We supply promotional gifts to a large insurer, which wants a money box for every child who starts a savings plan.
The insurer reopens the price each year, and its logo colours make a poor toy its problem as well as ours.

1. A robot puppy piggy bank that is also a Bluetooth speaker and a night light. Volume: 20,000 a year.
2. A middle-priced gift. Cost matters a great deal, but it must not feel like a giveaway. Show us what drives tooling and assembly cost.
3. It takes all euro coins, up to 25.75 mm across and 2.38 mm thick, and holds and carries 4.5 N of mixed coins. A parent empties it without tools and without a loose piece to lose. No coin may reach the electrics.
4. Standing, head forward and ears up, it fits a shelf space 300 mm long, 180 mm wide and 250 mm high. Empty, it weighs under 550 g.
5. A child can pose head, ears, legs and tail by hand, and they stay put. In its normal stance it must not sink when full.
6. White, red and black. The eyes show changing expressions in light and disappear when off. It reacts to a stroke on the head and to deposits entered in our app.
7. Two hours of music per charge, an overnight recharge from 5 V USB-C, and a power switch.
8. It survives a child: 50 N on the nose, 20 N sideways on a paw, 90 N pulling an ear, 0.45 N m against the end of travel of an ear, or of whatever closes the coin chamber if it swings, and 1 N m at a shoulder or knee.
9. Indoor use, ages three and up, to EN 71-1 and EN IEC 62115. The battery is reached only with tools, and can be replaced.

## Design

**What has to stand up**

The heaviest case is a full dog. I allow 460 g for the dog and 4.5 N for the coins, so about 9 N rests on four paws. The head is large because it carries the face. I put it at about 145 g, and it overhangs the chest. The coins and the battery therefore have to lie between the front and rear paws. With the coins centred just behind the shoulders, the whole balances a little forward of midway between the paws, and each foreleg takes about 2.6 N.

The crown is at about 200 mm. Raised ears bring that to about 220 mm, nose to tail is about 250 mm, and the front paws span about 150 mm.

At 20,000 a year, with double-curved skins, injection moulding suits nearly every plastic piece. Printing would be slow and need finishing. Thermoformed skins would still need bosses and bearings added. Most pieces are ABS, which bonds well and takes thread-forming screws. Torso and head each split on the middle plane into two 2 mm shells with a 1.5 mm lip. A split into top and bottom would put a seam round the flanks and through the leg bearings. The middle split leaves each bearing whole in one half.

**Coins down, electrics behind**

The slot across the back is 30 by 3.2 mm, against a largest coin of 25.75 by 2.38 mm. A coin drops into an ABS liner whose floor falls 42° toward the chest, so it slides to the door without a chute. I could let coins lie loose in the torso, but they would reach the boards. The liner is 60 mm wide because the shoulder screws end 32 mm from the middle on each side. A rib round its mouth closes the way past it.

A rubber bung would be the cheapest door, but it is a loose piece. I use a hatch on a 2 mm steel pin, with a hairpin latch moulded in one with it. The hatch opens 90° and its heel then meets a sill in the belly.

The 4.5 N is tight. At about 7.4 g/cm³ those coins are 62 cm³ of metal in a chamber of roughly 100 cm³. Loose coins don't pack that well. I expect 2.5 to 3.5 N before the dog has to be shaken. To be sure of 4.5 N, the chamber must grow to 100 × 4.5 / 2.5 = 180 cm³; that takes a bigger torso, still within the shelf space, and balance and leg loads have to be worked out again, for the 4.5 × 180 / 100 = 8.1 N that it takes when shaken down. The model that follows doesn't have this chamber, and it can't go to tooling without it.

**Legs that click, knees that rub**

The foreleg slopes forward, so its tread's front edge is 56 mm ahead of the shoulder. At worst the shoulder sees 2.6 N × 56 mm = 0.15 N m. Plain friction could hold that, but it would creep under coins that stay for months. I use a toothed acetal disc, splined to the thigh and pressed by a wave spring. The spring is squeezed from 4.1 to 2.9 mm at 26 N/mm, which gives 31 N. The teeth rise at 35°. With a friction angle of 14°, they let go at 31 N × tan 49° × 8.7 mm = 0.31 N m, rising to about 0.4 N m as the teeth ride up and close the spring. There are 24 teeth, so the leg clicks every 15°.

Two lugs in the torso stop each leg at 30° either way. Under 1 N m each takes about 1 / (2 × 0.0113) = 44 N on 2.8 mm², or 16 MPa, which ABS bears, as it yields at about 40 MPa.

A 20 N sideways push on a paw acts about 94 mm below the hip. It levers the thigh's hub on its 9 mm radius and pulls the leg screw with about 200 N. That sets a 3.5 mm screw with 11.5 mm in the plastic, under a hard 1.5 mm washer.

The knee sees less, 2.6 N × 44 mm = 0.11 N m, so there I chose friction. The thigh ends in an eye between two shin halves, with an O-ring squeezed from 1.5 to 1.2 mm on each face. Alone, each ring would need about 7 N of drag at its 7.9 mm radius, and under coins that stay for months this would creep as well. So the front knee's slot ends at the bend of the stance. The whole tread lies ahead of the knee, and the weight can only press the thigh against that end. There 0.11 N m at 12.5 mm is 9 N on about 15 mm² of ABS, or 0.6 MPa. The brief's 1 N m makes that 80 N, or 5.3 MPa. The hind knee is only 2 mm from plumb over the edge it stands on, so its rings carry next to nothing.

In the stance the front knee bends 4° forward and the hind knee 39° back. A slot from 4° forward to 56° back takes both, so fore and hind legs share their shin halves. The slot isn't centred on straight, so the shins have to be handed. From the stance the front knee folds back by 60°. The hind knee folds by 17° more and straightens by 43°. The ankles are fixed: a tenon with two pegs is shut between the paw halves.

**A neck that holds a heavy head**

A plain swivel would turn but not nod, and two crossed hinges would leave little room for wires. I choose a hollow 24 mm ball. It turns 50° and tilts 15° each way. Two acetal socket halves squeeze a nitrile O-ring in the ball's groove by about a fifth. The screws pull the halves solid, so nobody has to set the friction. The head needs about 1.4 N × 45 mm = 0.06 N m. I estimate 0.29 N m in the nod when new, and just under 0.1 N m with an aged ring at the low tolerance. The price is that the ring must be fitted dry, since grease would let the head sink.

The 9.4 mm bore passes the six-wire harness with its 8 mm plug already on. A lug on the ball stops the head before the wires twist too far.

Each ear turns on a 6 mm journal in a bonded bush. A 90 N pull puts about 0.4 MPa on the 240 mm² under the bush's pad. At the end of the ear's travel, 0.45 N m puts 0.45 / 0.0064 = 70 N on 3.3 mm² of its stop pin, or 21 MPa. The tail is hard TPU, so that it turns its flange and doesn't just wind up; a greased O-ring holds it.

**Eyes that vanish**

Lamps behind plain holes would show when off. I use one smoked polycarbonate visor, 2 mm thick, over a black ABS face shell. A light guide brings each lit segment through slots in the shell to just behind the visor. A white mask parts the light into three chambers per eye, so the arcs and pupils change separately. Further LEDs on the eye board add a glow for the night light. A copper foil under the crown senses stroking.

**Power and sound**

A protected 1 Ah cell at 3.7 V stores 3.7 Wh. If sound, radio and eyes draw 1.5 W together, that lasts 2.5 hours. The charger gives 0.28 A, so the bulk of a charge takes 1 / 0.28 = 3.6 hours. The cell has its own tray and cover, because the hip screw ends right behind it. The 32 mm speaker sits at the rump and sounds to the rear, through a hole in a baffle. Board, cell and speaker are all in the left torso half, so no wire is fixed to the right half.

**Building and opening it**

The legs are built first and screwed to each torso half from inside. The cell, speaker and board go into the left half. The head is closed round the neck ball with its harness hanging through, and the ball is bonded into the left half. Then come liner, plugs and tail, and the right half with its legs closes the torso with five screws. The hatch pin follows, and the collar is stretched over the head last.

For a new cell, the collar is stretched off, the hatch pin is punched out and the five screws are undone. Neck and face are bonded to left halves only, so both right halves still come off. The main board lies over the cell's cover, so its three screws come out before the cover's two.

**Against the brief**

- Size: met as modelled, about 250 × 150 × 220 mm in a space of 300 × 180 × 250 mm. To be checked again with the bigger torso.
- Mass: met by estimate as modelled, 460 g. The bigger torso must stay within the 90 g left, to be checked.
- Coin sizes, door without tools or loose pieces: met.
- 4.5 N of coins: not met. It fits only when shaken down. The 180 cm³ chamber is to be tested.
- Coins kept from the electrics: met by the liner and its frame, whose gaps are smaller than a cent: about 11 mm, against 16.25 mm.
- Stance when full: the shoulders hold 4.5 N of coins with twice the torque needed; for 8.1 N in the bigger chamber, that is still to be worked out. Front knees, met by the end of their slot; their other poses and the hind knees, to be tested.
- Head, ears and tail staying put: to be tested, the neck with aged rings.
- Colours, vanishing eyes and touch: provided for. The response to the app is software, still to be written. Bluetooth radio, amplifier and night light have their place on the boards. Evenness and strength of light, loudness, radio range and touch range, to be tested.
- Two hours of music: to be tested; 2.5 hours at 1.5 W.
- Overnight charge: met, as 3.6 hours and the tapering end fit into a night. Switch: met, by a slide switch in the belly.
- Nose, paw, ear, door, shoulder and knee loads: sized above where a line of arithmetic reaches. Nose and door have no sum yet; the stresses in neck, hinge and sill must be worked out before tooling. All to be tested on moulded pieces.
- EN 71-1 and EN IEC 62115: to be tested. The cell is behind screws and replaceable.
- Cost: not costed. The weak spot is tooling, with 36 different moulded shapes; assembly has 36 screws to drive and 31 joints to glue. Tool prices and assembly time have to be worked out before the price can be judged. Sharing thighs, shins, caps and rings is what I have done about it.

design.py (build123d, millimetres) builds the pieces and their assembly, and ends with product, the parts list, where each made piece names the folder of its shop programs. Its other words: bodies: what moves as one, the first standing still; joins: how the copies of a body hold; joints: a tree, each at 0 in the pose drawn; stops: copies that meet at the end of a range; followers: pushed along until they touch; springs: their two ends; cables: drawn only; order: each copy with the way it comes from, and how far; show: about six seconds of the product at work; limbs: a latch, tab or flap that bends as part of its piece; carries: the load of its use; yearly: how many are made in a year; spec: the ratings, loads, sizes and flows of such a product; drives: what moves each axis. Part 1 of 3:

FILE: design.py
import functools
import math

from build123d import *


# Shells are drawn in side view: x toward the tail, y up, z out to the dog's left, parted on z = 0.
# A skin row is a rib across the side view: (x, y) of one end, (x, y) of the other, half width, fullness at each end, shift of the widest line.
TORSO_ROWS = (
    (104.5, 89, 105.5, 110, 13, 2.5, 2.5, 0),
    (97, 77.5, 99, 122.5, 26, 2.9, 2.7, 0),
    (84, 71.5, 84, 128.5, 31, 3.3, 3, 0),
    (64, 68.5, 64, 127.5, 31.5, 3.3, 3.2, 0),
    (44, 66, 44, 126, 31, 3.4, 3.3, 0),
    (35, 65.5, 34, 125.5, 31, 3.4, 3.3, 0),
    (33.5, 64.5, 32, 127.5, 35, 3.8, 3.5, 0),
    (29.5, 63, 28, 132, 40, 4.3, 3.7, 0.1),
    (15, 63.2, 18, 132.5, 42, 4.7, 3.8, 0.15),
    (-4, 63.6, 9, 132, 42, 4.6, 3.8, 0.15),
    (-17, 69, 4, 132, 41, 4.1, 3.6, 0.15),
    (-22, 78, 1, 132, 40, 3.6, 3.2, 0.15),
    (-24, 87, -1.5, 132.5, 38, 3, 2.8, 0.15),
    (-28, 96, -3, 133.5, 31, 2.3, 2.3, 0.1),
    (-36.5, 104, -4, 134.5, 23, 2, 2, 0),
    (-41.5, 109.5, -8.5, 139.5, 22, 2, 2, 0),
)
HEAD_ROWS = (
    (-75, 198, -44, 194.5, 11, 2, 2, 0.2),
    (-95, 191, -22, 185.5, 28.5, 2, 2.2, 0.1),
    (-104, 177.5, -13, 169.5, 35.5, 2.4, 2.4, 0),
    (-109, 161.5, -13, 151.5, 37, 2.5, 2.6, -0.12),
    (-111.5, 148, -21, 136.5, 36, 2.6, 2.7, -0.2),
    (-117.5, 142.5, -31.5, 127, 35.3, 2.4, 2.8, -0.27),
    (-133.5, 139.5, -42.5, 120, 34, 2.1, 2.9, -0.34),
    (-138, 127, -53, 112, 33, 2.1, 2.9, -0.29),
    (-130, 111, -62.5, 104.5, 29, 2.05, 2.9, -0.1),
    (-117, 99, -72, 99, 21, 2, 2.9, 0.05),
    (-104, 94.5, -85, 94, 9.5, 2, 2.6, 0.1),
)
PAW_ROWS = (
    (-19.7, 0.8, 17, 0.8, 18, 3.6, 3.9, 0),
    (-21, 1.5, 18.5, 2, 20, 3.4, 3.9, 0),
    (-19, 6.5, 20, 5.5, 19, 3.4, 3.9, 0),
    (-12.5, 18.5, 21.5, 12.5, 15, 3.6, 4, 0),
    (-7, 24.5, 23.5, 17, 9.5, 3.6, 4, 0),
    (1, 26, 20, 19.5, 6, 3, 3.5, 0),
)
PAW_ROOM_ROWS = (
    (-17.3, 2.5, 15.5, 2.5, 16.2, 3.6, 3.9, 0),
    (-18.6, 2.8, 17, 3, 18, 3.4, 3.9, 0),
    (-17, 6.5, 18.3, 5.8, 17.3, 3.4, 3.9, 0),
    (-11, 17.5, 19.8, 12.3, 13.3, 3.6, 4, 0),
    (-6, 23, 21.5, 16.2, 7.9, 3.6, 4, 0),
    (1, 24.3, 19, 18, 4.8, 3, 3.5, 0),
)
# Links that are alike fore and aft: (place along the link, half length, half width, fullness).
THIGH_ROWS = ((13.5, 6, 4.5, 2.8), (11, 13, 10, 3.2), (0.5, 14.5, 11, 3.5), (-12, 13, 10.5, 3.5), (-22, 12, 9.5, 3.5), (-24.5, 9, 6.5, 3.5))
SHIN_ROWS = ((13.2, 5.5, 8.5, 4.5), (7.5, 13.5, 9.4, 4.6), (-4, 14.5, 9.4, 4.6), (-14.5, 8.7, 8.6, 4.5), (-25, 7.8, 7.3, 4.5), (-34.5, 7.5, 6.5, 4.5), (-36, 5.5, 5, 4))
SHIN_ROOM_ROWS = ((-8, 6, 4, 3), (-10, 8.4, 7, 4), (-15.5, 7.2, 6.9, 4), (-25, 6.2, 5.7, 4), (-33, 5.9, 4.9, 4), (-34.3, 4, 3.2, 3.5))
EAR_ROWS = ((13.5, 9, 4, 2.6), (11, 16, 6.2, 2.8), (-3, 21, 6.2, 2.9), (-19, 19, 4.7, 2.6), (-35, 12, 3.4, 2.3), (-41.5, 5, 1.8, 2.2))
EAR_ROOM_ROWS = ((11.8, 8, 2.6, 2.6), (9.7, 14.4, 4.6, 2.8), (-3, 19.2, 4.6, 2.9), (-19, 17.1, 3.2, 2.6), (-34, 10.3, 1.9, 2.3), (-39, 4, 0.7, 2.2))
# The tail from its tip, about its own axis: (x, y, diameter, lean of the section).
TAIL_ROWS = ((-1.7, 40, 4, 27), (-0.7, 38.3, 5.6, 25), (2.8, 30, 5.8, 9), (2.9, 21, 6.4, -3), (1.4, 12, 7.2, -7), (0, 5, 7.8, -2), (0, 1, 7.8, 0), (0, -5.5, 7.8, 0))

# Moulding
WALL, LIMB_WALL, THIN_WALL = 2, 1.6, 1.4
DRAFT, RIB_DRAFT = 1, 0.75
PLAY = 0.1
LIP_H, LIP_INSET = 1.5, 1
LEAD_IN = 0.3
PIN_D, PIN_H, PIN_POST_D, PIN_BOSS_D = 2, 2, 2.8, 4.2  # locating pins of the limb halves
PRESS_PIN_D, PRESS_PIN_H, PRESS_NIP, PRESS_POST_D, PRESS_BOSS_D = 2.6, 5, 0.05, 3.6, 5  # they pull apart at about 100 N
FAR = 45  # beyond any half shell

# Thread-forming screws: (thread, head, head height, pilot hole, boss, well)
SCREW = (2.6, 4.9, 2.16, 2.15, 5.5, 5.3)
SMALL_SCREW = (2.2, 4.2, 1.83, 1.8, 4.4, 4.5)
LEG_SCREW = (3.5, 6.6, 2.9, 2.8, 7)
SCREW_L, SMALL_SCREW_L, EYE_SCREW_L, NECK_SCREW_L, LEG_SCREW_L = 8, 6.5, 16, 12, 13
SHELL_SCREW_Z, WELL_FLOOR = 6, 2  # the wells of the right halves reach across the parting
TORSO_SCREWS = ((7, 124), (41, 118.3), (74, 120), (34.5, 73), (81.5, 79.5))
HEAD_SCREWS = ((-86, 102.4), (-62, 115), (-24, 163), (-38, 182))  # a driver passes the ear to each
HEAD_PINS = ((-131.8, 128), (-86, 186))  # press pins in muzzle and brow

# Legs: (x, y, z of the thigh's seam, thigh angle, shin angle); an angle is forward from plumb.
FORELEG, HIND_LEG = (3, 96.5, 56, 17, 21), (69, 98.8, 46, 8, -31)
THIGH_L, LEG_SWING = 40, 30
KNEE_BEND = LEG_SWING + FORELEG[3] - FORELEG[4]  # the middle of each knee's slot; in the stance the front knee rests on the slot's end
FOREPAW_X, HIND_PAW_X, HEEL_LIFT = -36, 82, 7
PAD_FROM_SEAM, PAD_D, PAD_WALL = 12.4, 28.8, 2
RING_OD, RING_SEAT, RING_PROUD = 34.4, 5, 0.7
BACKING_D, BACKING_T, CUP_D = 37.4, 2.2, 24.8
HUB_D, HUB_FOOT, JOURNAL_D, SPIGOT_D = 19, 6, 11.9, 8
SPLINE_D, SPLINE_W = 11.2, 2.6  # four lobes that key the detent disc
DISC_D, DISC_T, DISC_RIM, DISC_LIFT = 24, 2, (12.2, 14.6), 0.65
TEETH, TOOTH_R, TOOTH_W, TOOTH_H = 24, (7.4, 10), 1, 0.35
LUG_R, LUG_W = 10.6, 3  # two lugs stop each leg
WAVE_OD, WAVE_ID, WAVE_T, WAVE_TURNS, WAVE_H = 11.6, 9, 0.25, 4, 2.9  # 4.1 high when free, 31 N as fitted
LEG_WASHER, EAR_WASHER = (15, 4.3, 1.5), (9, 3.2, 0.8)  # outside, hole, thickness
THIGH_PINS, SHIN_PINS = ((-7, -13), (7, -13)), ((0, -17), (0, -41))
WEDGE_ANGLE, WEDGE_L, WEDGE_R, BLEND_R = 26, 21, 2.4, 1.2
EYE_D, EYE_T, EYE_FLOOR = 22, 6, 2.3
KNEE_GAP, KNEE_PIVOT_D = 0.2, 8
CORD, SQUEEZED_CORD, KNEE_O_RING, KNEE_STRETCH = 1.5, 1.2, 14, 0.3  # the stretch keeps each ring in its groove
KNEE_RING_OD, KNEE_RING_ID, KNEE_SEAT_Z, KNEE_RING_TOP, KNEE_LEDGE_Z = 18.6, 15, 8.4, 10.7, 9.4
CAP_TOP, CAP_SPIGOT_D, CAP_SPIGOT_Z = 12.3, 11, 7.6
ANKLE_SCREW_Y, ANKLE_Y, ANKLE_W, ANKLE_T, ANKLE_WELL_RIM = -31.5, -36.3, 15.6, 14, 5.4
TENON_W, TENON_T, TENON_Y = 12.5, 10.4, (-33, -49)
TRUNNION_Y, TRUNNION_D, TRUNNION_Z = -45, 3.6, 7.8
MORTISE_LEDGE, MORTISE_FOOT = 1.6, 2.8
TOE_PIN = (-8, 9)
SOLE_X, TREAD, TREAD_T, SOLE_WINDOW, SOLE_LIP, SOLE_Y = -1, (31, 28), 0.8, (22, 18), 2, (2.8, 4)

# Neck: x across it, y along it, from the middle of the ball.
NECK = Pos(-28, 128) * Rot(0, 0, 42)
HEAD_TURNED, NECK_TURN, NECK_TILT = 43, 50, 15
STUB_R, STUB_END, MOUTH_Y, STUB_GAP = 22.2, -14, -8, 0.3
BALL_D, BALL_TOP, STALK_D, STALK_BORE = 24, 8, 15, 9.4  # the bore passes the harness with its plug on
BALL_BORE = ((7.8, BALL_TOP), (7.6, -1), (5, -9))
BALL_LUG_D, BALL_LUG_Y, BALL_LUG_R = 3.6, 4.7, 12.8
NECK_O_RING, NECK_GROOVE_D, NECK_GROOVE_Y = 20.5, 20.7, (-4.9, -2.9)  # fitted dry and squeezed by a fifth, the ring holds the head up
BULKHEAD_Y, NECK_FLANGE, NECK_KEY, FLANGE_T = (-22, -19.6), 18.4, 14.4, 2
SOCKET_WALL, SOCKET_WEB_D, SOCKET_WEB_T, SOCKET_EAR_D = 3, 35, 2.4, 6
SOCKET_SCREWS = ((-15.8, 4.5), (15.8, 4.5))
HEAD_PLATE_X, HEAD_PLATE_Y, SOCKET_KEY, SOCKET_FLANGE, SOCKET_BORE = -23.6, (12, 14.2), 19, 25, 14.4
SOCKET_FLANGE_T, PLATE_RIB_X, PLATE_RIB_H = (2.2, 2.9), 14, 6  # a rib stiffens the plate on each side of the flange
COLLAR = Pos(-21.3, 103.7) * Rot(0, 0, 54.5) * Rot(-90, 0, 0)
COLLAR_D, COLLAR_T, COLLAR_W = 82, 2.3, 10.5
NAPE, NAPE_R = (9, 124), 9.7

# Face: the visor's edge in side view, from the brow round the cheek, then up the muzzle.
CHEEK = ((-112, 187.5), (-100, 182.8), (-84, 177), (-69, 170.5), (-59, 161), (-56.5, 146), (-61, 132), (-72, 118), (-86, 109), (-98, 104.5), (-107, 103.3))
MUZZLE = ((-115.2, 104.9), (-121.2, 108.5), (-125.1, 112.6), (-127.3, 116.7), (-128, 121), (-127.1, 125.3), (-126.1, 129.7), (-126.4, 133.7), (-127.3, 136.5), (-128.5, 139.5), (-131, 146))
# The black face shell lines the visor and the muzzle. Its rim reaches under the head's wall at brow, cheek and chin
FACE_RIM = ((-112, 190), (-100, 185), (-84, 179.3), (-75, 174), (-69, 169.8), (-62, 164), (-55.8, 156), (-54, 146), (-58.8, 132), (-72.3, 118.3), (-86, 109), (-98, 103.2), (-107, 101.5), (-125, 99), (-143, 112), (-143, 150))
FACE_INSET, FACE_T, FACE_RELIEF = WALL + PLAY, 1.3, (-119, 112, 11)  # the relief blunts its edge over the chin
MUZZLE_RELIEF = (-140, -100, 95, 127, -13.6, 13.6)  # blunts the visor's edge under the muzzle
EYES = Pos(-91, 159.5) * Rot(0, -90, 0)  # back of the light guide, z forward
EYE_PITCH, EYE_OD, EYE_STROKE, EYE_BREAK, PUPIL = 28, 20, 1.9, 1.3, (3.5, 1.6)
GUIDE_T, GUIDE_D, GUIDE_L = 1.4, 22, 20
MASK_H, MASK_D, CHAMBER_D, PUPIL_CHAMBER_D, MASK_WALL = 6, 23.6, 20.4, 6.8, 1.2
DIFFUSER_D, DIFFUSER_T = 21.6, 0.25
EYE_SCREWS = ((0, 9.5), (0, -9.5))
FOIL, FOIL_T = (-65, -45, 185, 200, 3, 18), 0.1

# Ears: z along the swivel, from the ear's seam.
EAR_AT, EAR_RAISED, EAR_ANGLES, EAR_RANGE = (-57, 179.5, 41), 22, (26, 3), (-10, 190)
EAR_PAD_Z, EAR_PAD_D, EAR_PAD_T, EAR_HUB_D = 7.3, 21, 2.4, 17
EAR_JOURNAL_D, BUSH_D, BUSH_FLATS, BUSH_L = 6, 11.4, 10, 2
EAR_STOP_R, EAR_STOP_D, EAR_STOP_H = 6.4, 3, 1.1
EAR_SCREW_Y, EAR_SCREW_Z, EAR_SPIGOT, EAR_PINS = -14, 2.9, 1.2, ((-13, 0), (13, 0))

# Tail: y along its root.
TAIL = Pos(93.6, 124.3) * Rot(0, 0, -27)
TAIL_SWING, TAIL_BORE = 30, 8
TAIL_RING_D, TAIL_RING_Y = 18, (-2.2, 1.8)
TAIL_FLANGE_D, TAIL_FLANGE_Y, TAIL_FLATS = 13, (-5.7, -4), 7
TAIL_O_RING, TAIL_CORD_GAP, TAIL_SPIGOT = 6, 1.3, (6.2, 1)  # the ring under the flange holds about 0.06 N m
TAIL_STOP_R, TAIL_STOP_D = 6.6, 2.2

# Coins
HATCH_W, HATCH_T, HATCH_TOP, HATCH_R, HATCH_END = 44, 2.2, 93.5, 8, 11.3
OPENING_W, OPENING_TOP = 38, 90.5
HINGE, HATCH_OPENS, KNUCKLE_D, KNUCKLE_W, HINGE_PIN, HINGE_BOSS = (14, 63.2), 90, 4.4, 28, (2, 36), (4.4, 5.5)
HINGE_EYE, KNURL_D, KNURL_L = 2.2, 2.4, 3.5  # the knurl bites into the right half alone
HATCH_LUG_Z, HATCH_LUG_Y, HEEL_L, HEEL_Y = 8, -2.6, 4.3, (-1, 1.4)
SILL_W, SILL_Y, HOUSING_X, HOUSING_Y = 3, 2.6, (4.9, 7), (4.8, 6.8)  # from the hinge
LATCH_W, LATCH_T, LATCH_GAP, LATCH_Y, LATCH_ROOT, LATCH_TIP = 9.3, 1.1, 2.2, -24, -12, -25.8  # about the neck's axes
LATCH_MIDDLE = LATCH_Y - LATCH_T - LATCH_GAP / 2
CATCH_X, BARB, LATCH_TRAVEL, LATCH_FOOT_T = -20.4, 1, 8, 1.6
SLOT_X, SLOT = 21, (30, 3.2)  # passes all euro coins, up to 25.75 x 2.38
LINER_MOUTH, LINER_END, LINER_Y, LINER_W, LINER_R = -11.3, 38.5, (-67.7, -31.2), 60, 12  # about the neck's axes, so that its floor falls at 42 degrees
LINER_BACK, LINER_ROOF, LINER_BEVEL, LINER_WINDOW = 28.6, 128, (7, 10), (31.4, 4)
LINER_PEG, PEG_D, FRAME_Z, FRAME_GAP = (16, 105), 3, 19, 11

BOARD_T, BOARD_HOLE, BOARD_R = 1.6, 2.4, 2
FLIP = Rot(0, 180, 0)
BELLY = Pos(57.7, 67.7) * Rot(0, 0, 7.8)
MAIN_W, MAIN_EDGE, MAIN_HOLES = 36, 1.6, ((-14.8, 6.5), (14.8, 6.5), (14.8, 41))
MAIN_OUTLINE = ((-MAIN_W / 2, 0), (MAIN_W / 2, 0), (MAIN_W / 2, 45), (5, 45), (5, 52.5), (-MAIN_W / 2, 52.5))  # the tab holds the antenna above the cell
MAIN_BOARD = BELLY * Pos(0, MAIN_EDGE, 2 * BOARD_T) * FLIP
USB_AT, USB_SHELL, USB_OPENING = (5.6, 2.15), (8.94, 3.16, 6.8), (9.3, 3.6)  # USB Type-C receptacle
USB_LEGS, USB_SLOT = [(x, y) for x in (-4.32, 4.32) for y in (-0.8, 3)], (1.2, 0.6)
SWITCH_AT, SWITCH_BODY, SWITCH_LEVER, SWITCH_TRAVEL, SWITCH_SLOT = (-6, 2.9), (8.6, 4.5, 4.4), (2, 4, 1.5), 2, (5, 3.8)
SWITCH_PINS = ((-4.1, 1.5), (-2, 0.9), (0, 0.9), (2, 0.9), (4.1, 1.5))  # x, hole
EYE_BOARD, EYE_BOARD_R = EYES * Pos(0, 0, -MASK_H - BOARD_T), 6
EYE_OUTLINE = ((-27, -26), (27, -26), (27, 13), (-27, 13))
PH_PITCH, PH_BODY, PH_PLUG_H, PH_PIN_Y, PH_HOLE = 2, (3.9, 4.5, 6), 8, 0.55, 0.75  # JST PH: length beyond the pins, width, height
SH_PITCH, SH_BODY, SH_PLUG_H = 1, (8, 2.9, 4.3), 6.3  # JST SH, six ways
CELL_SOCKET, SPEAKER_SOCKET, HEAD_SOCKET, EYE_SOCKET, TOUCH_PAD = (12.6, 25), (-13.6, 14), (11.6, 33), (0, -21), (22, -20)
CELL_AT, CELL, CELL_BOARD, TAPE = Pos(54.2, 97.7, 21.3) * Rot(180, 0, 0), (42, 30, 8), 4, (30, 20, 0.5)
CELL_ROOM, SWELL = 0.5, 1  # round the cell, and over it
TRAY_H, TRAY_HOLES, TRAY_EAR_D = THIN_WALL + TAPE[2] + CELL[2] + SWELL, ((0, -20.4), (0, 20.4)), 6.6
SPEAKER_AT = Pos(93, 96.8) * Rot(0, 90, 0)  # z is the way it sounds
SPEAKER_D, SPEAKER_H, SPEAKER_RIM, SPEAKER_MAGNET = 32, 5.5, (2.4, 1.2), 14
GASKET_T, GASKET_BORE, GASKET_GAP, BAFFLE_D, BAFFLE_TOP = 2, 25.5, 1.45, 26, 115.4
HOLDER_H, HOLDER_SCREWS, HOLDER_Z = 7.2, ((82.3, 86), (82.3, 107.6)), 5.6
GRILLE_PITCH, GRILLE_SLOTS, GRILLE_SLOT, GRILLE_X = 4, 5, (1.6, 18), (98, 106)
CORE_D, WIRE_D = 0.7, 0.9
HARNESS_IN_TORSO = ((39.5, 105, -11.5), (35, 113, -10), (33, 117, 0), (32.5, 117.5, 12), (31.2, 116, 23), (29.5, 112.5, 30), (23, 111, 32.8), (8, 111.5, 32.8), (-3, 112.3, 31), (-8, 111.5, 22), (-9.5, 109.7, 9))
HARNESS_IN_HEAD = ((-46, 153, 3), (-56, 157, 7), (-64, 149, 5), (-69, 140, 1))  # the slack loop
TOUCH_LEAD = ((-55, 192.6, 10), (-70, 152, 21))
CELL_LEADS, LEAD_NOTCH = (-19.8, 2, 7.2), (4.6, 8)
CELL_LEAD_RUN = ((33.4, 95.3, 3), (34, 94.6, -7), (37.5, 93.6, -12.5))
SPEAKER_TAGS, SPEAKER_RUN = (0, 8, -3.5), ((71, 89, -12), (76, 99, -7), (81, 104, -1))

UP = (Align.CENTER, Align.CENTER, Align.MIN)
ALONG_Y = Rot(-90, 0, 0) * Rot(0, 0, 90)  # lays a turned shape along y
EAR = Pos(*EAR_AT) * Rot(-EAR_RAISED, 0, 0)


def both_ways(rows):
    return tuple((-long, y, long, y, wide, full, full, 0) for y, long, wide, full in rows)


def skin_point(rows, along, angle):
    """A point of the smooth surface that the rows steer as a B-spline; each rib is a superellipse."""
    k = min(int(along), len(rows) - 4)
    u = along - k
    weights = ((1 - u) ** 3, 3 * u**3 - 6 * u**2 + 4, -3 * u**3 + 3 * u**2 + 3 * u + 1, u**3)
    ax, ay, bx, by, half, full_a, full_b, shift = (sum(w * v for w, v in zip(weights, column)) / 6 for column in zip(*rows[k : k + 4]))
    c, s = math.cos(angle), math.sin(angle)
    full = (full_a * (1 + c) + full_b * (1 - c)) / 2
    reach = (abs(c) ** full + abs(s) ** full) ** (-1 / full)
    a = (1 + c * reach + shift * (1 - (c * reach) ** 2)) / 2
    return Vector(bx + (ax - bx) * a, by + (ay - by) * a, half * s * reach)


@functools.cache
def skin(rows, inset=0, open_end=False, draft=DRAFT, around=40):
    """The solid lofted through the rows, less a wall of inset. Its ends are domed; its sides lean in from the parting by the draft."""
    pole = lambda r: ((r[0] + r[2]) / 2, (r[1] + r[3]) / 2) * 2 + (0, *r[5:])
    beyond = lambda end, before: tuple(2 * a - b for a, b in zip(end, before))
    rows = (pole(rows[0]), *rows) + (() if open_end else (pole(rows[-1]),))
    spans, tip, step = len(rows) - 1, 0.12, 0.02
    rows = (beyond(rows[0], rows[1]), *rows, beyond(rows[-1], rows[-2]))
    first, last, count = tip, spans - (step if open_end else tip), 3 * spans
    middle = (skin_point(rows, spans / 2, 0) + skin_point(rows, spans / 2, math.pi)) / 2
    normal = lambda t, a: (skin_point(rows, t + step, a) - skin_point(rows, t - step, a)).cross(skin_point(rows, t, a + step) - skin_point(rows, t, a - step)).normalized()
    outward = math.copysign(1, normal(spans / 2, 1).dot(skin_point(rows, spans / 2, 1) - middle))
    ribs = []
    for i in range(count + 1):
        along, points = first + (last - first) * i / count, []
        for j in range(around):
            angle = 2 * math.pi * (j / around + 0.6)
            p, n = skin_point(rows, along, angle), normal(along, angle) * outward
            lean = math.tan(math.radians(draft)) * (math.hypot(p.Z, 1) - 1)
            points.append(p - n * inset - Vector(n.X, n.Y, 0) * lean)
        if i in (0, count):
            centre, rib = sum(points, Vector()) / around, points[round(0.4 * around)] - points[round(0.9 * around)]
            square = Vector(-rib.Y, rib.X, 0).normalized()
            points = [p - square * (p - centre).dot(square) for p in points]
        ribs.append([*points, points[0]])
    side = Face.make_surface_from_array_of_points(ribs, tol=0.02, min_deg=3, max_deg=3)
    ends = [Face(Wire([e])) for e in side.edges() if (e @ 0 - e @ 1).length < 1e-4]
    return Solid(Shell([side, *ends]))


def torso_skin(inset=0):
    return skin(TORSO_ROWS, inset, open_end=True)


def head_skin(inset=0):
    return skin(HEAD_ROWS, inset, draft=0)


def lean(height):
    return abs(height) * math.tan(math.radians(RIB_DRAFT))


def post(d, z0, z1, grow=1):
    """A round post, d across at z0, that widens toward z1 by its draft; grow=-1 narrows it."""
    return Solid.make_cone(d / 2, d / 2 + grow * lean(z1 - z0), abs(z1 - z0), Plane((0, 0, z0), x_dir=(1, 0, 0), z_dir=(0, 0, z1 - z0)))


def bore(d, z0, z1):
    return Solid.make_cylinder(d / 2, abs(z1 - z0), Plane.XY.offset(min(z0, z1)))


def brick(x0, x1, y0, y1, z0, z1):
    return Solid.make_box(x1 - x0, y1 - y0, z1 - z0, Plane((x0, y0, z0)))


def rib(x0, x1, y0, y1, z0, z1, grow=1):
    """A block, true to size at z0, that widens toward z1 by its draft; grow=-1 narrows it."""
    more, (root, tip) = (2 * lean(z1 - z0), (z1, z0)) if grow > 0 else (0, (z0, z1))
    with BuildPart() as block:
        with BuildSketch(Plane(((x0 + x1) / 2, (y0 + y1) / 2, root), x_dir=(1, 0, 0), z_dir=(0, 0, tip - root))):
            Rectangle(x1 - x0 + more, y1 - y0 + more)
        extrude(amount=abs(tip - root), taper=RIB_DRAFT)
    return block.part


def blade(x0, x1, y0, y1):
    """A rib from the wall to the parting, where a chamfer leads in what it takes."""
    with BuildPart() as plate:
        add(rib(x0, x1, y0, y1, PLAY, FAR))
        chamfer(plate.edges().group_by(Axis.Z)[0], LEAD_IN)
    return plate.part


def turned(*corners):
    """The solid turned about z from corners (r, z) or (r, z, radius of that corner)."""
    with BuildPart() as solid:
        with BuildSketch(Plane.XZ) as profile:
            Polygon(*[c[:2] for c in corners], align=None)
            for r, z, radius in (c for c in corners if len(c) == 3):
                fillet(profile.vertices().sort_by_distance((r, z))[0], radius)
        revolve(axis=Axis.Z)
    return solid.part


def dome(d, z0, z1, apex):
    """A disc from z0 to z1 that is crowned to the apex."""
    with BuildPart() as solid:
        with BuildSketch(Plane.XZ):
            with BuildLine():
                TangentArc((0, apex), (d / 2, z1), tangent=(1, 0))
                Polyline((d / 2, z1), (d / 2, z0), (0, z0), (0, apex))
            make_face()
        revolve(axis=Axis.Z)
    return solid.part


def ball(r):
    return ALONG_Y * Solid.make_sphere(r)


def sector(half_angle, half_width, r0, r1):
    """What a lug on +y sweeps between r0 and r1 as it swings by half_angle each way."""
    side = [(Rot(0, 0, -half_angle) * Pos(half_width, y)).position for y in (0, 2 * r1)]
    with BuildSketch() as swept:
        Polygon(*[(p.X, p.Y) for p in side], (0, 2 * r1), *[(-p.X, p.Y) for p in side[::-1]], align=None)
        Circle(r1, mode=Mode.INTERSECT)
        if r0:
            Circle(r0, mode=Mode.SUBTRACT)
    return swept.sketch


def arc_slot(radius, middle, half_angle, width):
    with BuildSketch() as slot:
        SlotArc(Edge.make_circle(radius, start_angle=middle - half_angle, end_angle=middle + half_angle), width)
    return slot.sketch


def parting(solid):
    """The face in which z = 0 cuts the solid."""
    return solid.intersect(Face.make_rect(600, 600)).faces()[0]


def wall_z(solid, x, y):
    return max(point.Z for point, _ in solid.find_intersection_points(Axis((x, y, 0), (0, 0, 1))))


def pilot(screw, z0, z1):
    """The hole for a screw that enters at z0, with its lead-in; it ends at z1, or where its core pin would get too slender."""
    r, way = screw[3] / 2, math.copysign(1, z1 - z0)
    z1 = z0 + way * min(abs(z1 - z0), 10 * screw[3])
    return turned((0, z0), (r + LEAD_IN, z0), (r, z0 + way * LEAD_IN), (r - 0.8 * lean(z1 - z0), z1), (0, z1))


def well(screw, seat, z0, z1=FAR):
    """The hole for a screw whose head bears at seat and whose shank leaves at z0."""
    r, head = screw[0] / 2 + PLAY, screw[5] / 2
    return turned((0, z0), (r, z0), (r, seat), (head, seat), (head + lean(z1 - seat), z1), (0, z1))


def well_tube(screw, z0):
    return post(screw[5] + 2 * THIN_WALL, z0, FAR)


def locating_pin():
    r = PIN_D / 2
    return turned((0, 1), (r, 1), (r, LEAD_IN - PIN_H), (r - LEAD_IN, -PIN_H), (0, -PIN_H))


def pin_post(female):
    return post(PIN_BOSS_D if female else PIN_POST_D, 0, FAR)


def pin_holes(room, spots):
    """Cored down to the wall."""
    return [Pos(spot) * post(PIN_D + 2 * PLAY, 0, wall_z(room, *spot) - 0.6, -1) for spot in spots]


def press_pin():
    r = PRESS_PIN_D / 2
    return turned((0, 1), (r, 1), (r, 2 * LEAD_IN - PRESS_PIN_H), (r - LEAD_IN, -PRESS_PIN_H), (0, -PRESS_PIN_H))


def press_hole(depth):
    """Straight where it grips the pin, and cored on toward the wall."""
    r = (PRESS_PIN_D - PRESS_NIP) / 2
    return turned((0, 0), (r + LEAD_IN, 0), (r, LEAD_IN), (r, PRESS_PIN_H), (r - lean(depth), depth), (0, depth))


def half_shell(outer, room, bosses=(), stubs=(), hollows=()):
    """The +z half of a limb: its skin, blended into its stubs, less the room and hollows, in which the bosses stand."""
    with BuildPart() as half:
        add([outer, *stubs])
        split(bisect_by=Plane.XY)
        for stub in stubs:
            rim = half.faces().filter_by(GeomType.BSPLINE).sort_by(SortBy.AREA)[-1].edges()
            fillet([edge for edge in rim if stub.distance_to(edge @ 0.5) < PLAY], BLEND_R)
        with BuildPart(mode=Mode.SUBTRACT):
            add([room, *hollows])
            if bosses:
                add(list(bosses), mode=Mode.SUBTRACT)
    return half.part


def lip(skin_at, count=200):
    """The tongue of a left half, with its lead-in."""
    root = parting(skin_at(LIP_INSET + PLAY))
    spots = [(root.outer_wire() @ (k / count), (root.outer_wire() % (k / count)).cross(Vector(0, 0, 1))) for k in range(count)]
    inward = math.copysign(1, sum((root.center() - p).dot(n) for p, n in spots))
    rim = lambda inset, z: Edge.make_spline([p + n * inward * inset + Vector(0, 0, z) for p, n in spots], periodic=True, parameters=list(range(count + 1)))
    with BuildPart() as tongue:
        loft([Face(Wire([rim(*level)])) for level in ((0, 0), (0, 2 * LEAD_IN - LIP_H), (LEAD_IN, -LIP_H))], ruled=True)
    return tongue.part


def rebate(skin_at):
    """Its groove in the right half."""
    with BuildPart() as groove:
        extrude(parting(skin_at(LIP_INSET)), amount=LIP_H + 2 * PLAY, dir=(0, 0, 1))
        extrude(parting(skin_at(WALL + 0.5)), amount=WALL, dir=(0, 0, 1), mode=Mode.SUBTRACT)
    return groove.part


def shell_posts(spots, right):
    """The posts of the screws that close a shell: wells in the right half, bosses in the left."""
    return [Pos(spot) * (well_tube(SCREW, -SHELL_SCREW_Z) if right else post(SCREW[4], SHELL_SCREW_Z, FAR)) for spot in spots]


def shell_wells(spots):
    return [Pos(spot) * well(SCREW, WELL_FLOOR - SHELL_SCREW_Z, -SHELL_SCREW_Z - 1) for spot in spots]


def pilots(screw, room, seats):
    return [Pos(x, y) * pilot(screw, z, wall_z(room, x, y) - 1) for x, y, z in seats]


def seats(place, holes):
    """Where a plate's holes lie in side view, each with its height off the parting."""
    return [(p.X, p.Y, abs(p.Z)) for p in ((place * Pos(hole)).position for hole in holes)]


# Torso


def leg_pad(leg):
    """The middle of a shoulder's or hip's face, turned with the thigh."""
    x, y, seam, angle, _ = leg
    return Pos(x, y, seam - PAD_FROM_SEAM) * Rot(0, 0, -angle)


def teeth(grow=0):
    """The ring of radial teeth of a detent, standing on z = 0."""
    with BuildPart() as ring:
        with BuildSketch(Plane.XZ.offset(grow - TOOTH_R[0])):
            Polygon((-TOOTH_W / 2, 0), (TOOTH_W / 2, 0), (0, TOOTH_H), align=None)
        extrude(amount=TOOTH_R[0] - TOOTH_R[1] - 2 * grow)
    return [Rot(0, 0, 360 * k / TEETH) * ring.part for k in range(TEETH)]


def torso_notches():
    """The openings that cross the parting."""
    slot_w, slot_t = SLOT
    usb_x, switch_x = -USB_AT[0], -SWITCH_AT[0]
    under, stop_z = TAIL_FLANGE_Y[1] - 1, TAIL_STOP_R * math.sin(math.radians(TAIL_SWING)) + TAIL_STOP_D / 2
    with BuildPart() as usb:
        with BuildSketch(Plane.XZ):
            SlotOverall(*USB_OPENING)
            Rectangle(*USB_OPENING, align=(Align.CENTER, Align.MAX))
        extrude(amount=2 * WALL, both=True)
    grille_y = [SPEAKER_AT.position.Y + GRILLE_PITCH * (k - (GRILLE_SLOTS - 1) / 2) for k in range(GRILLE_SLOTS)]
    return [
        NECK * rib(-FAR, FAR, MOUTH_Y, FAR / 2, -5, FAR, -1),
        rib(-FAR, HATCH_END, 50, OPENING_TOP, -3, OPENING_W / 2, -1),
        Pos(HINGE) * rib(-KNUCKLE_D, HEEL_L + 0.5, -KNUCKLE_D, KNUCKLE_D / 2 + 0.5, -3, KNUCKLE_W / 2 + 2 * PLAY, -1),
        NECK * rib(LATCH_TIP - 3, LATCH_ROOT, LATCH_Y - 8, LATCH_Y + 2 * PLAY, -3, LATCH_W / 2 + 0.6, -1),
        rib(SLOT_X - slot_t / 2, SLOT_X + slot_t / 2, LINER_ROOF - 2, LINER_ROOF + 10, slot_w / 2, -3),
        TAIL * ALONG_Y * turned((0, under), (TAIL_BORE / 2, under), (TAIL_BORE / 2, TAIL_RING_Y[0]), (TAIL_RING_D / 2 + PLAY, TAIL_RING_Y[0]), (TAIL_RING_D / 2 + PLAY, 4), (0, 4)),
        TAIL * brick(-TAIL_STOP_R - TAIL_STOP_D / 2 - 2 * PLAY, 0, under, 0, -3, stop_z),
        BELLY * Pos(usb_x, 0) * usb.part,
        BELLY * Pos(switch_x, 0) * Box(SWITCH_SLOT[0], 4 * WALL, SWITCH_SLOT[1], mode=Mode.PRIVATE),
        *[rib(*GRILLE_X, y - GRILLE_SLOT[0] / 2, y + GRILLE_SLOT[0] / 2, GRILLE_SLOT[1] / 2, -3) for y in grille_y],
    ]


def hinge_housing():
    """Arches over the hatch's knuckle from the belly to the sill, which stops the open hatch"""
    sill = -HEEL_Y[1] - lean(KNUCKLE_W / 2)
    with BuildPart() as housing:
        add([rib(sill - SILL_W, HOUSING_X[1], SILL_Y, HOUSING_Y[1], 0, FAR), rib(HOUSING_X[0] - 1, HOUSING_X[1], -WALL, SILL_Y + 1, 0, FAR)])
        add(rib(sill, HOUSING_X[0] + lean(FAR / 2), -2 * WALL, HOUSING_Y[0] + lean(KNUCKLE_W / 2), 0, FAR, -1), mode=Mode.SUBTRACT)
    return housing.part


def torso_half(right):
    baffle_x, tail_floor, liner_z = SPEAKER_AT.position.X + GASKET_GAP, TAIL_FLANGE_Y[0] - TAIL_CORD_GAP, LINER_W / 2
    small_seats = [] if right else seats(MAIN_BOARD, MAIN_HOLES[:2]) + [(x, y, HOLDER_Z) for x, y in HOLDER_SCREWS]
    tray_seats = [] if right else seats(CELL_AT * Pos(0, 0, TRAY_H - THIN_WALL), TRAY_HOLES)
    neck_screw = (NECK.inverse() * Pos(TORSO_SCREWS[0])).position
    with BuildPart() as half:
        add([torso_skin(), Pos(NAPE) * ball(NAPE_R)])
        split(bisect_by=Plane.XY)
        if not right:
            add(lip(torso_skin))
            add([BELLY * brick(-MAIN_W / 2 - 1, MAIN_W / 2 + 1, -WALL, 2 * WALL, -3, 0), NECK * brick(-FAR, FAR, MOUTH_Y - 3, FAR, -3, 0)], mode=Mode.SUBTRACT)
        with Locations(HINGE):
            add(post(HINGE_BOSS[0], KNUCKLE_W / 2 + HINGE_BOSS[1], KNUCKLE_W / 2 - 1))
        add([torso_skin(WALL), NECK * ball(STUB_R + STUB_GAP)], mode=Mode.SUBTRACT)
        # Ribs and posts
        with BuildPart():
            add(NECK * blade(-FAR, FAR, *BULKHEAD_Y))
            add(NECK * rib(neck_screw.X - 1.6, neck_screw.X + 1.6, neck_screw.Y, BULKHEAD_Y[0] + 1, PLAY if right else SHELL_SCREW_Z + 0.5, FAR))  # ties it to the boss beside it
            add(TAIL * blade(-TAIL_RING_D / 2 - 2, TAIL_RING_D / 2 + 2, TAIL_FLANGE_Y[1] + lean(TAIL_FLANGE_D / 2), 0))
            add(TAIL * blade(-TAIL_RING_D / 2 - 2, TAIL_RING_D, tail_floor - THIN_WALL, tail_floor))
            add(rib(baffle_x, baffle_x + THIN_WALL, 70, BAFFLE_TOP, 0, FAR))
            add(rib(SLOT_X - SLOT[1] / 2 - THIN_WALL, SLOT_X + SLOT[1] / 2 + THIN_WALL, LINER_ROOF + 4 * PLAY, LINER_ROOF + 10, 0, FAR))  # carries the slot down to the liner
            add(NECK * liner_frame())
            add(shell_posts(TORSO_SCREWS, right))
            if not right:  # board, cell and speaker all lie in the left half; a rib ties two bosses that stand close
                add([Pos(x, y) * post(screw[4], z, FAR) for screw, spots in ((SMALL_SCREW, small_seats), (SCREW, tray_seats)) for x, y, z in spots])
                (x0, y0), (x1, y1) = TORSO_SCREWS[-1], HOLDER_SCREWS[0]
                add(rib(x0 - THIN_WALL / 2, x1 + THIN_WALL / 2, y0, y1, SHELL_SCREW_Z + 0.5, FAR))
            add([leg_pad(leg) * post(BACKING_D, -RING_SEAT - BACKING_T, WALL) for leg in (FORELEG, HIND_LEG)])
            add(torso_skin(WALL / 4), mode=Mode.INTERSECT)
        # Shoulder and hip
        for leg in (FORELEG, HIND_LEG):
            with Locations(leg_pad(leg)):
                add(post(RING_OD + 2 * PLAY, -RING_SEAT, WALL), mode=Mode.SUBTRACT)
                add(turned((0, -RING_SEAT), (PAD_D / 2, -RING_SEAT), (PAD_D / 2 - lean(RING_SEAT), 0, 0.5), (0, 0)))
                add(post(CUP_D, -PAD_WALL, -2 * RING_SEAT), mode=Mode.SUBTRACT)
                add([Rot(0, 0, turn) * rib(-LUG_W / 2, LUG_W / 2, LUG_R, CUP_D / 2 + 1, -PAD_WALL - DISC_T, -PAD_WALL + 0.5) for turn in (0, 180)])
                r = JOURNAL_D / 2 + PLAY
                add(turned((0, 0), (r + LEAD_IN, 0), (r, -LEAD_IN), (r, -PAD_WALL), (0, -PAD_WALL)), mode=Mode.SUBTRACT)
            add([leg_pad(leg) * Pos(0, 0, -PAD_WALL) * tooth for tooth in teeth(2 * PLAY)], mode=Mode.SUBTRACT)
        with Locations(LINER_PEG):
            r, tip, root = PEG_D / 2, liner_z - 2.5, leg_pad(FORELEG).position.Z - RING_SEAT - BACKING_T / 2
            add(turned((0, tip), (r - LEAD_IN, tip), (r, tip + LEAD_IN), (r, liner_z), (r + 0.7, liner_z), (r + 0.8, root), (0, root)))
        # Openings
        add(torso_notches(), mode=Mode.SUBTRACT)
        with BuildPart():
            add(Pos(HINGE) * hinge_housing())
            add(torso_skin(WALL / 4), mode=Mode.INTERSECT)
        add(NECK * brick(CATCH_X - 1.5 * PLAY, LATCH_ROOT, LATCH_Y - 1, LATCH_Y + BARB + 2 * PLAY, -3, LATCH_W / 2 + 1), mode=Mode.SUBTRACT)
        add(NECK * rib(-NECK_KEY / 2 - PLAY, NECK_KEY / 2 + PLAY, BULKHEAD_Y[0] - 1, BULKHEAD_Y[1] + 1, NECK_KEY / 2 + PLAY, -1), mode=Mode.SUBTRACT)
        add(SPEAKER_AT * bore(BAFFLE_D, 0, 2 * WALL), mode=Mode.SUBTRACT)
        add(BELLY * brick(-MAIN_W / 2 - PLAY, MAIN_W / 2 + PLAY, MAIN_EDGE - PLAY, 2 * WALL, -3, 2 * BOARD_T + PLAY), mode=Mode.SUBTRACT)
        add(Pos(HINGE) * bore(HINGE_EYE, KNUCKLE_W / 2, FAR), mode=Mode.SUBTRACT)  # open at both ends, for a punch
        if right:
            add([rebate(torso_skin), *shell_wells(TORSO_SCREWS)], mode=Mode.SUBTRACT)
            mirror(about=Plane.XY, mode=Mode.REPLACE)
        else:
            add(pilots(SMALL_SCREW, torso_skin(WALL), small_seats), mode=Mode.SUBTRACT)
            add(pilots(SCREW, torso_skin(WALL), tray_seats + [(x, y, SHELL_SCREW_Z) for x, y in TORSO_SCREWS]), mode=Mode.SUBTRACT)
    return half.part


def make_left_torso():
    return torso_half(right=False)


def make_right_torso():
    return torso_half(right=True)


def hairpin(width):
    """The outline of a U that is so wide at the latch's tip, and closes in toward its round end."""
    r = width / 2 - 1.5 * lean(LATCH_ROOT - LATCH_TIP)
    with BuildSketch() as outline:
        with BuildLine():
            Polyline((LATCH_ROOT, LATCH_MIDDLE + r), (LATCH_TIP, LATCH_MIDDLE + width / 2), (LATCH_TIP, LATCH_MIDDLE - width / 2), (LATCH_ROOT, LATCH_MIDDLE - r))
            ThreePointArc((LATCH_ROOT, LATCH_MIDDLE - r), (LATCH_ROOT + r, LATCH_MIDDLE), (LATCH_ROOT, LATCH_MIDDLE + r))
        make_face()
    return outline.sketch


def latch_sides():
    return Rot(0, 90, 0) * rib(-LATCH_W / 2, LATCH_W / 2, LATCH_MIDDLE - 8, LATCH_MIDDLE + 8, LATCH_TIP - 10, 0, -1)


def make_hatch():
    """Built about the neck's axes, along which the latch runs."""
    back, r = NECK.inverse(), KNUCKLE_D / 2
    with BuildPart() as hatch:
        with BuildPart():
            add(back * torso_skin(-HATCH_T))
            with BuildSketch(Plane(back * Plane.YZ.offset(HINGE[0] - 0.5).location)):
                with Locations((HATCH_TOP, 0)):
                    RectangleRounded(FAR, HATCH_W, HATCH_R, align=(Align.MAX, Align.CENTER))
            extrude(amount=-FAR - HINGE[0], mode=Mode.INTERSECT)
            add(back * torso_skin(-1.5 * PLAY), mode=Mode.SUBTRACT)
        add([back * brick(HATCH_END, FAR, 50, 70, z, z + HATCH_W / 2) for z in (KNUCKLE_W / 2, -KNUCKLE_W / 2 - HATCH_W / 2)], mode=Mode.SUBTRACT)
        # Hinge: the knuckle with its two lugs, and the heel that stops it open
        add(back * Pos(HINGE) * bore(KNUCKLE_D, -KNUCKLE_W / 2, KNUCKLE_W / 2))
        add(back * Pos(HINGE) * brick(0, HEEL_L, *HEEL_Y, -KNUCKLE_W / 2, KNUCKLE_W / 2))
        with BuildSketch(Plane((back * Pos(HINGE)).position)):
            Polygon((0, 0), (0.3, r - PLAY), (-r - 1, r), align=None)
        extrude(amount=KNUCKLE_W / 2, both=True)
        for z in (HATCH_LUG_Z, -KNUCKLE_W / 2):
            with BuildSketch(Plane(back * Pos(*HINGE, z))):
                Polygon((-r, -1), (-1, HATCH_LUG_Y), (1, HATCH_LUG_Y), (r + 0.7, HEEL_Y[0]), align=None)
            extrude(amount=KNUCKLE_W / 2 - HATCH_LUG_Z, dir=(0, 0, 1))
        add(back * Pos(HINGE) * bore(HINGE_EYE, -HATCH_W, HATCH_W), mode=Mode.SUBTRACT)
        # Latch: a hairpin spring with a barb and a finger tab; its thicker foot ends the tab's stroke
        add(brick(LATCH_TIP - 3, LATCH_ROOT, LATCH_MIDDLE - LATCH_GAP / 2 - 0.3, LATCH_Y + 3, -LATCH_W / 2 - 0.5, LATCH_W / 2 + 0.5), mode=Mode.SUBTRACT)
        with BuildPart():
            with BuildSketch():
                add(Pos(0, (LATCH_T - LATCH_FOOT_T) / 2) * hairpin(LATCH_GAP + LATCH_T + LATCH_FOOT_T))
                with Locations((CATCH_X - 3.8, LATCH_MIDDLE)):
                    Rectangle(FAR, FAR, align=(Align.MAX, Align.MAX), mode=Mode.SUBTRACT)
                Polygon((CATCH_X, LATCH_Y - LATCH_T / 2), (CATCH_X + 4.5, LATCH_Y - LATCH_T / 2), (CATCH_X + 0.7, LATCH_Y + BARB), (CATCH_X, LATCH_Y + BARB), align=None)
                add(hairpin(LATCH_GAP), mode=Mode.SUBTRACT)
            extrude(amount=LATCH_W, both=True)
            add(latch_sides(), mode=Mode.INTERSECT)
    return hatch.part


def liner_body(inset=0):
    """Built about the neck's axes: drafted along x, and cut off ahead of the boards and under the back."""
    (floor, top), (down, across) = LINER_Y, LINER_BEVEL
    cuts = [((LINER_BACK, 0, 0), (1, 0, 0)), ((0, LINER_ROOF, 0), (0, 1, 0))]
    cuts += [((0, LINER_ROOF - down, way * LINER_W / 2), (0, across, way * down)) for way in (1, -1)]
    with BuildPart() as body:
        for x, less in ((LINER_MOUTH, inset), (LINER_END - inset, inset + lean(LINER_END - inset - LINER_MOUTH))):
            with BuildSketch(Plane.YZ.offset(x)):
                with Locations(((floor + top) / 2, 0)):
                    RectangleRounded(top - floor - 2 * less, LINER_W - 2 * less, LINER_R - less)
        loft(ruled=True)
        for spot, outward in cuts:
            split(bisect_by=Plane(NECK.inverse() * Plane(spot, z_dir=outward).offset(-inset).location), keep=Keep.BOTTOM)
    return body.part


def liner_frame():
    """A rib round the liner's mouth, so that no coin gets past it to the boards; its gaps for the latch and the detent are smaller than a cent"""
    span, top, shoulder = (LINER_MOUTH, LINER_MOUTH + THIN_WALL), BULKHEAD_Y[0] + 1, (NECK.inverse() * Pos(FORELEG[:2])).position
    with BuildPart() as frame:
        add(rib(*span, LINER_Y[0] - 3, top, FRAME_Z, FAR))
        add(Pos(-1, 0) * liner_body(-3 * PLAY), mode=Mode.SUBTRACT)
        add(rib(span[0] - 1, span[1] + 1, shoulder.Y - FRAME_GAP / 2, shoulder.Y + FRAME_GAP / 2, FAR, FRAME_Z), mode=Mode.SUBTRACT)
        add(rib(span[0] + PLAY, span[1] - PLAY, LINER_Y[1] + 6 * PLAY, top, LATCH_W / 2 + 1, FRAME_Z + 1))
    return frame.part


def liner_window(grow=0):
    w, t = (size / 2 + grow for size in LINER_WINDOW)
    return NECK.inverse() * brick(SLOT_X - t, SLOT_X + t, LINER_ROOF - 3 * THIN_WALL, LINER_ROOF + 1, -w, w)


def make_liner():
    """The coin chamber. A coin falls freely from the slot onto its steep floor, and slides to the hatch"""
    with BuildPart() as liner:
        add(liner_body())
        add(liner_body(THIN_WALL), mode=Mode.SUBTRACT)
        add([liner_window(), NECK.inverse() * Pos(LINER_PEG) * bore(PEG_D + 2 * PLAY, -FAR, FAR)], mode=Mode.SUBTRACT)
    return liner.part


def make_shoulder_ring():
    inner, outer, top = PAD_D / 2 + PLAY, RING_OD / 2, RING_SEAT + RING_PROUD
    with BuildPart() as ring:
        add(turned((inner, 0), (outer, 0), (outer - 2 * lean(top), top, 1.5), (inner + 2 * lean(top), top, 0.8)))
    return ring.part


def tail_skin():
    ends = lambda x, y, d, a: [round(v, 2) for way in (-1, 1) for v in (x + way * d / 2 * math.cos(math.radians(a)), y + way * d / 2 * math.sin(math.radians(a)))]
    return skin(tuple((*ends(*row), row[2] / 2, 2, 2, 0) for row in TAIL_ROWS), open_end=True, draft=0, around=20)

def make_tail():
    """Of hard TPU, 55 Shore D, so that it turns its flange and does not wind up."""
    r, (low, top), (spigot_d, spigot_l) = TAIL_FLANGE_D / 2, TAIL_FLANGE_Y, TAIL_SPIGOT
    with BuildPart() as tail:
        add([tail_skin(), ALONG_Y * turned((0, low - spigot_l), (spigot_d / 2, low - spigot_l), (spigot_d / 2, low), (r - LEAD_IN, low), (r, low + LEAD_IN), (r, top - LEAD_IN), (r - LEAD_IN, top), (0, top))])
        add([brick(-TAIL_BORE, TAIL_BORE, *TAIL_RING_Y, z, z + 2) for z in (TAIL_FLATS / 2, -TAIL_FLATS / 2 - 2)], mode=Mode.SUBTRACT)  # key the ring
    return tail.part


def make_tail_ring():
    """Turns with the tail; its pin ends the swing."""
    low, top = TAIL_RING_Y
    with BuildPart() as ring:
        add(turned((0, low), (TAIL_RING_D / 2, low), (TAIL_RING_D / 2 - PLAY, top - 1, 1.5), (TAIL_BORE / 2 + 1, top), (0, top)))
        add(Pos(0, TAIL_STOP_R) * bore(TAIL_STOP_D, TAIL_FLANGE_Y[1] + 2 * PLAY, low))
        with BuildSketch(Plane.XY.offset(low)):
            Circle(TAIL_ROWS[-1][2] / 2)
            Rectangle(TAIL_FLATS, TAIL_BORE, mode=Mode.INTERSECT)
        extrude(amount=top - low, mode=Mode.SUBTRACT)
    return ring.part


def make_collar():
    outer, slope = COLLAR_D / 2, 2 * lean(COLLAR_W)
    with BuildPart() as collar:
        add(turned((outer - COLLAR_T, 0, 0.6), (outer, 0, 0.6), (outer - slope, COLLAR_W, 0.6), (outer - COLLAR_T + slope, COLLAR_W, 0.6)))
    return collar.part


# Neck


def neck_bore():
    end = BULKHEAD_Y[0] - FLANGE_T - 1
    return ALONG_Y * turned((0, FAR / 2), (BALL_D / 2, FAR / 2), (BALL_D / 2 - 1, BALL_TOP), *BALL_BORE, (STALK_BORE / 2, end), (0, end))


def make_neck():
    """The hollow ball with the groove of its friction ring, keyed and bonded in the left half's bulkhead"""
    low, high = BULKHEAD_Y[0] - PLAY, BULKHEAD_Y[1] + PLAY
    with BuildPart() as neck:
        add([rib(-NECK_KEY / 2, NECK_KEY / 2, low - 1, high + 1, 0, z, -1) for z in (NECK_KEY / 2, -NECK_KEY / 2)])
        chamfer([e for e in neck.edges().filter_by(Axis.Y) if abs(e.center().Z) > 1], FLANGE_T)
        add([ball(BALL_D / 2), ALONG_Y * bore(STALK_D, high, 0)])
        add([rib(-NECK_FLANGE / 2, NECK_FLANGE / 2, *span, 0, way * NECK_FLANGE / 2, -1) for span in ((low - FLANGE_T, low), (high, high + FLANGE_T)) for way in (1, -1)])
        add(Pos(0, BALL_LUG_Y) * post(BALL_LUG_D, BALL_LUG_R, 0))  # keeps the head from twisting its harness
        add(ALONG_Y * turned(*[(r, y) for r, span in ((NECK_GROOVE_D / 2, NECK_GROOVE_Y), (BALL_D, NECK_GROOVE_Y[::-1])) for y in span]), mode=Mode.SUBTRACT)
        add(neck_bore(), mode=Mode.SUBTRACT)
    return neck.part


def socket_window():
    """Where the ball's lug moves as the head turns and leans."""
    low, high = ((Rot(-way * NECK_TILT, 0, 0) * Pos(0, BALL_LUG_Y + way * BALL_LUG_D / 2, BALL_LUG_R)).position.Y for way in (-1, 1))
    with BuildPart() as window:
        extrude(Plane.XZ.offset(-low) * sector(NECK_TURN, BALL_LUG_D / 2, 0, BALL_D / 2 + SOCKET_WALL + 0.5), amount=high - low, dir=(0, 1, 0))
    return window.part


def socket_mouth():
    """The cone in which the stalk tilts."""
    mouth = [(Rot(0, 0, NECK_TILT) * Pos(STALK_D / 2, -down)).position for down in (BALL_D / 4, BALL_D)]
    return ALONG_Y * turned((0, mouth[0].Y), *[(p.X, p.Y) for p in mouth], (0, mouth[1].Y))


def make_socket_half():
    """Two are screwed solid onto posts of the left head half, and squeeze the ball's friction ring; their flanges bear on the head's plate in a knock"""
    outer, seat = BALL_D / 2 + SOCKET_WALL, BALL_D / 2 + PLAY
    low, high = HEAD_PLATE_Y[0] - 2 * PLAY, HEAD_PLATE_Y[1] + 2 * PLAY
    with BuildPart() as half:
        add(rib(-SOCKET_KEY / 2, SOCKET_KEY / 2, low - 1, high + 1, 0, SOCKET_KEY / 2, -1))
        chamfer(half.edges().filter_by(Axis.Y).group_by(Axis.Z)[-1], SOCKET_WALL)
        Sphere(outer, arc_size1=0, rotation=(0, 0, -90), align=None)
        add([rib(-SOCKET_FLANGE / 2, SOCKET_FLANGE / 2, *span, 0, SOCKET_FLANGE / 2, -1) for span in ((low - SOCKET_FLANGE_T[0], low), (high, high + SOCKET_FLANGE_T[1]))])
        with BuildPart():  # a web along the split ties the cup to the screws and the flange
            add(post(SOCKET_WEB_D, 0, SOCKET_WEB_T, -1))
            split(bisect_by=Plane.XZ.offset(0.5 - low))
        add([Pos(spot) * post(SOCKET_EAR_D, 0, SOCKET_WEB_T, -1) for spot in SOCKET_SCREWS])
        add([ball(seat), socket_window(), ALONG_Y * bore(SOCKET_BORE, 0, FAR / 2)], mode=Mode.SUBTRACT)
        add(turned((0, 0), (seat + LEAD_IN, 0), (seat - LEAD_IN, 4 * LEAD_IN), (0, 4 * LEAD_IN)), mode=Mode.SUBTRACT)  # leads the ring in
        add(socket_mouth(), mode=Mode.SUBTRACT)
        add([Pos(spot) * well((*SCREW[:5], SCREW[4] + 2 * PLAY), SOCKET_WEB_T, 0, SOCKET_FLANGE / 2) for spot in SOCKET_SCREWS], mode=Mode.SUBTRACT)
    return half.part


# Head


def side_window(points, grow=0):
    """An outline in side view, drafted from the parting to both sides."""
    tangents = [(Vector(b) - Vector(a)).normalized() for a, b in zip(points[:1] + points[:-1], points[1:] + points[-1:])]
    with BuildPart() as window:
        for z in (-FAR, 0, FAR):
            with BuildSketch(Plane.XY.offset(z)):
                with BuildLine():
                    edge = Spline(*[Vector(p) + Vector(-t.Y, t.X) * (grow + lean(FAR / 2) - lean(z)) for p, t in zip(points, tangents)])
                    Line(edge @ 1, edge @ 0)
                make_face()
        loft(ruled=True)
    return window.part


def visor_window(grow=0):
    return side_window(CHEEK + MUZZLE, grow)


def ear_hole():
    """Takes the ear's bush, which is keyed by its flats."""
    seat = (EAR * Pos(0, 0, -EAR_PAD_Z - EAR_PAD_T - BUSH_L / 2)).position
    with BuildPart() as hole:
        with BuildSketch(Plane(seat)):
            Circle(BUSH_D / 2 + 0.3)
            Rectangle(BUSH_FLATS + 2 * PLAY, FAR, mode=Mode.INTERSECT)
        extrude(amount=EAR_PAD_Z, both=True)
    return hole.part


def ear_seat():
    return EAR * bore(EAR_PAD_D + 2 * PLAY, -EAR_PAD_Z - EAR_PAD_T, 0)


def stub_opening():
    return NECK * rib(-STUB_R, STUB_R, -FAR, STUB_END, -3, STUB_R + 1, -1)


def nose_block(width, z0, z1):
    """The post of the muzzle's press pin runs into the wall."""
    return Pos(HEAD_PINS[0]) * rib(-3 * WALL, width / 2, -width / 2, width / 2, z0, z1)


def head_half(right):
    seat_z, socket_seats = -EAR_PAD_Z - EAR_PAD_T, seats(NECK * Pos(0, 0, SOCKET_WEB_T), SOCKET_SCREWS)
    pin_post_d = PRESS_BOSS_D if right else PRESS_POST_D
    with BuildPart() as half:
        add([head_skin(), NECK * ball(STUB_R)])
        split(bisect_by=Plane.XY)
        if not right:
            add(lip(head_skin))
            add(nose_block(PRESS_BOSS_D + 6 * PLAY, 0, -3), mode=Mode.SUBTRACT)
        add([head_skin(WALL), NECK * ball(STUB_R - WALL)], mode=Mode.SUBTRACT)
        # Socket plate, screw posts and the backing of the ear's seat
        with BuildPart():
            add(NECK * blade(HEAD_PLATE_X, FAR, *HEAD_PLATE_Y))
            add([NECK * rib(x - THIN_WALL / 2, x + THIN_WALL / 2, HEAD_PLATE_Y[0] + 1, HEAD_PLATE_Y[1] + PLATE_RIB_H, PLAY, FAR) for x in (-PLATE_RIB_X, PLATE_RIB_X)])
            add(NECK * rib(HEAD_PLATE_X, HEAD_PLATE_X + LIMB_WALL, 0, HEAD_PLATE_Y[0] + 1, PLAY, FAR))  # props it on the throat
            add(shell_posts(HEAD_SCREWS, right))
            if not right:  # ties the socket's posts to the plate
                add([NECK * rib(x - THIN_WALL / 2, x + THIN_WALL / 2, y, HEAD_PLATE_Y[0] + 1, SOCKET_WEB_T + 0.6, FAR) for x, y in SOCKET_SCREWS])
            add([nose_block(pin_post_d, 0, FAR / 2), Pos(HEAD_PINS[1]) * post(pin_post_d, 0, FAR)])
            add(EAR * turned((0, seat_z - BUSH_L), (EAR_PAD_D / 2 + 0.5, seat_z - BUSH_L), (EAR_PAD_D / 2 + 3.5, -EAR_PAD_Z + 1), (0, -EAR_PAD_Z + 1)))
            add(head_skin(WALL / 4), mode=Mode.INTERSECT)
        add(NECK * rib(-SOCKET_KEY / 2 - PLAY, SOCKET_KEY / 2 + PLAY, HEAD_PLATE_Y[0] - 1, HEAD_PLATE_Y[1] + 1, SOCKET_KEY / 2 + PLAY, -1), mode=Mode.SUBTRACT)
        for opening in (visor_window(), stub_opening(), ear_seat(), ear_hole()):
            add(opening, mode=Mode.SUBTRACT)
        if right:
            with BuildPart(mode=Mode.SUBTRACT):
                add([rebate(head_skin), *shell_wells(HEAD_SCREWS)])
                add(nose_block(PRESS_BOSS_D + 2 * PLAY, -1, 3), mode=Mode.SUBTRACT)
            add([Pos(spot) * press_hole(wall_z(head_skin(WALL), *spot) - 2) for spot in HEAD_PINS], mode=Mode.SUBTRACT)
            mirror(about=Plane.XY, mode=Mode.REPLACE)
        else:
            for mid_wall in (head_skin(WALL / 4), NECK * ball(STUB_R - WALL / 4)):
                with BuildPart():  # posts of the neck's socket
                    add([Pos(x, y) * post(SCREW[4], z, FAR) for x, y, z in socket_seats])
                    add(mid_wall, mode=Mode.INTERSECT)
            add([Pos(spot) * press_pin() for spot in HEAD_PINS])
            add(pilots(SCREW, NECK * ball(STUB_R - WALL), socket_seats), mode=Mode.SUBTRACT)
            add(pilots(SCREW, head_skin(WALL), [(x, y, SHELL_SCREW_Z) for x, y in HEAD_SCREWS]), mode=Mode.SUBTRACT)
    return half.part


def make_left_head():
    return head_half(right=False)


def make_right_head():
    return head_half(right=True)


def eye_places():
    return [Pos(way * EYE_PITCH / 2, 0) for way in (-1, 1)]
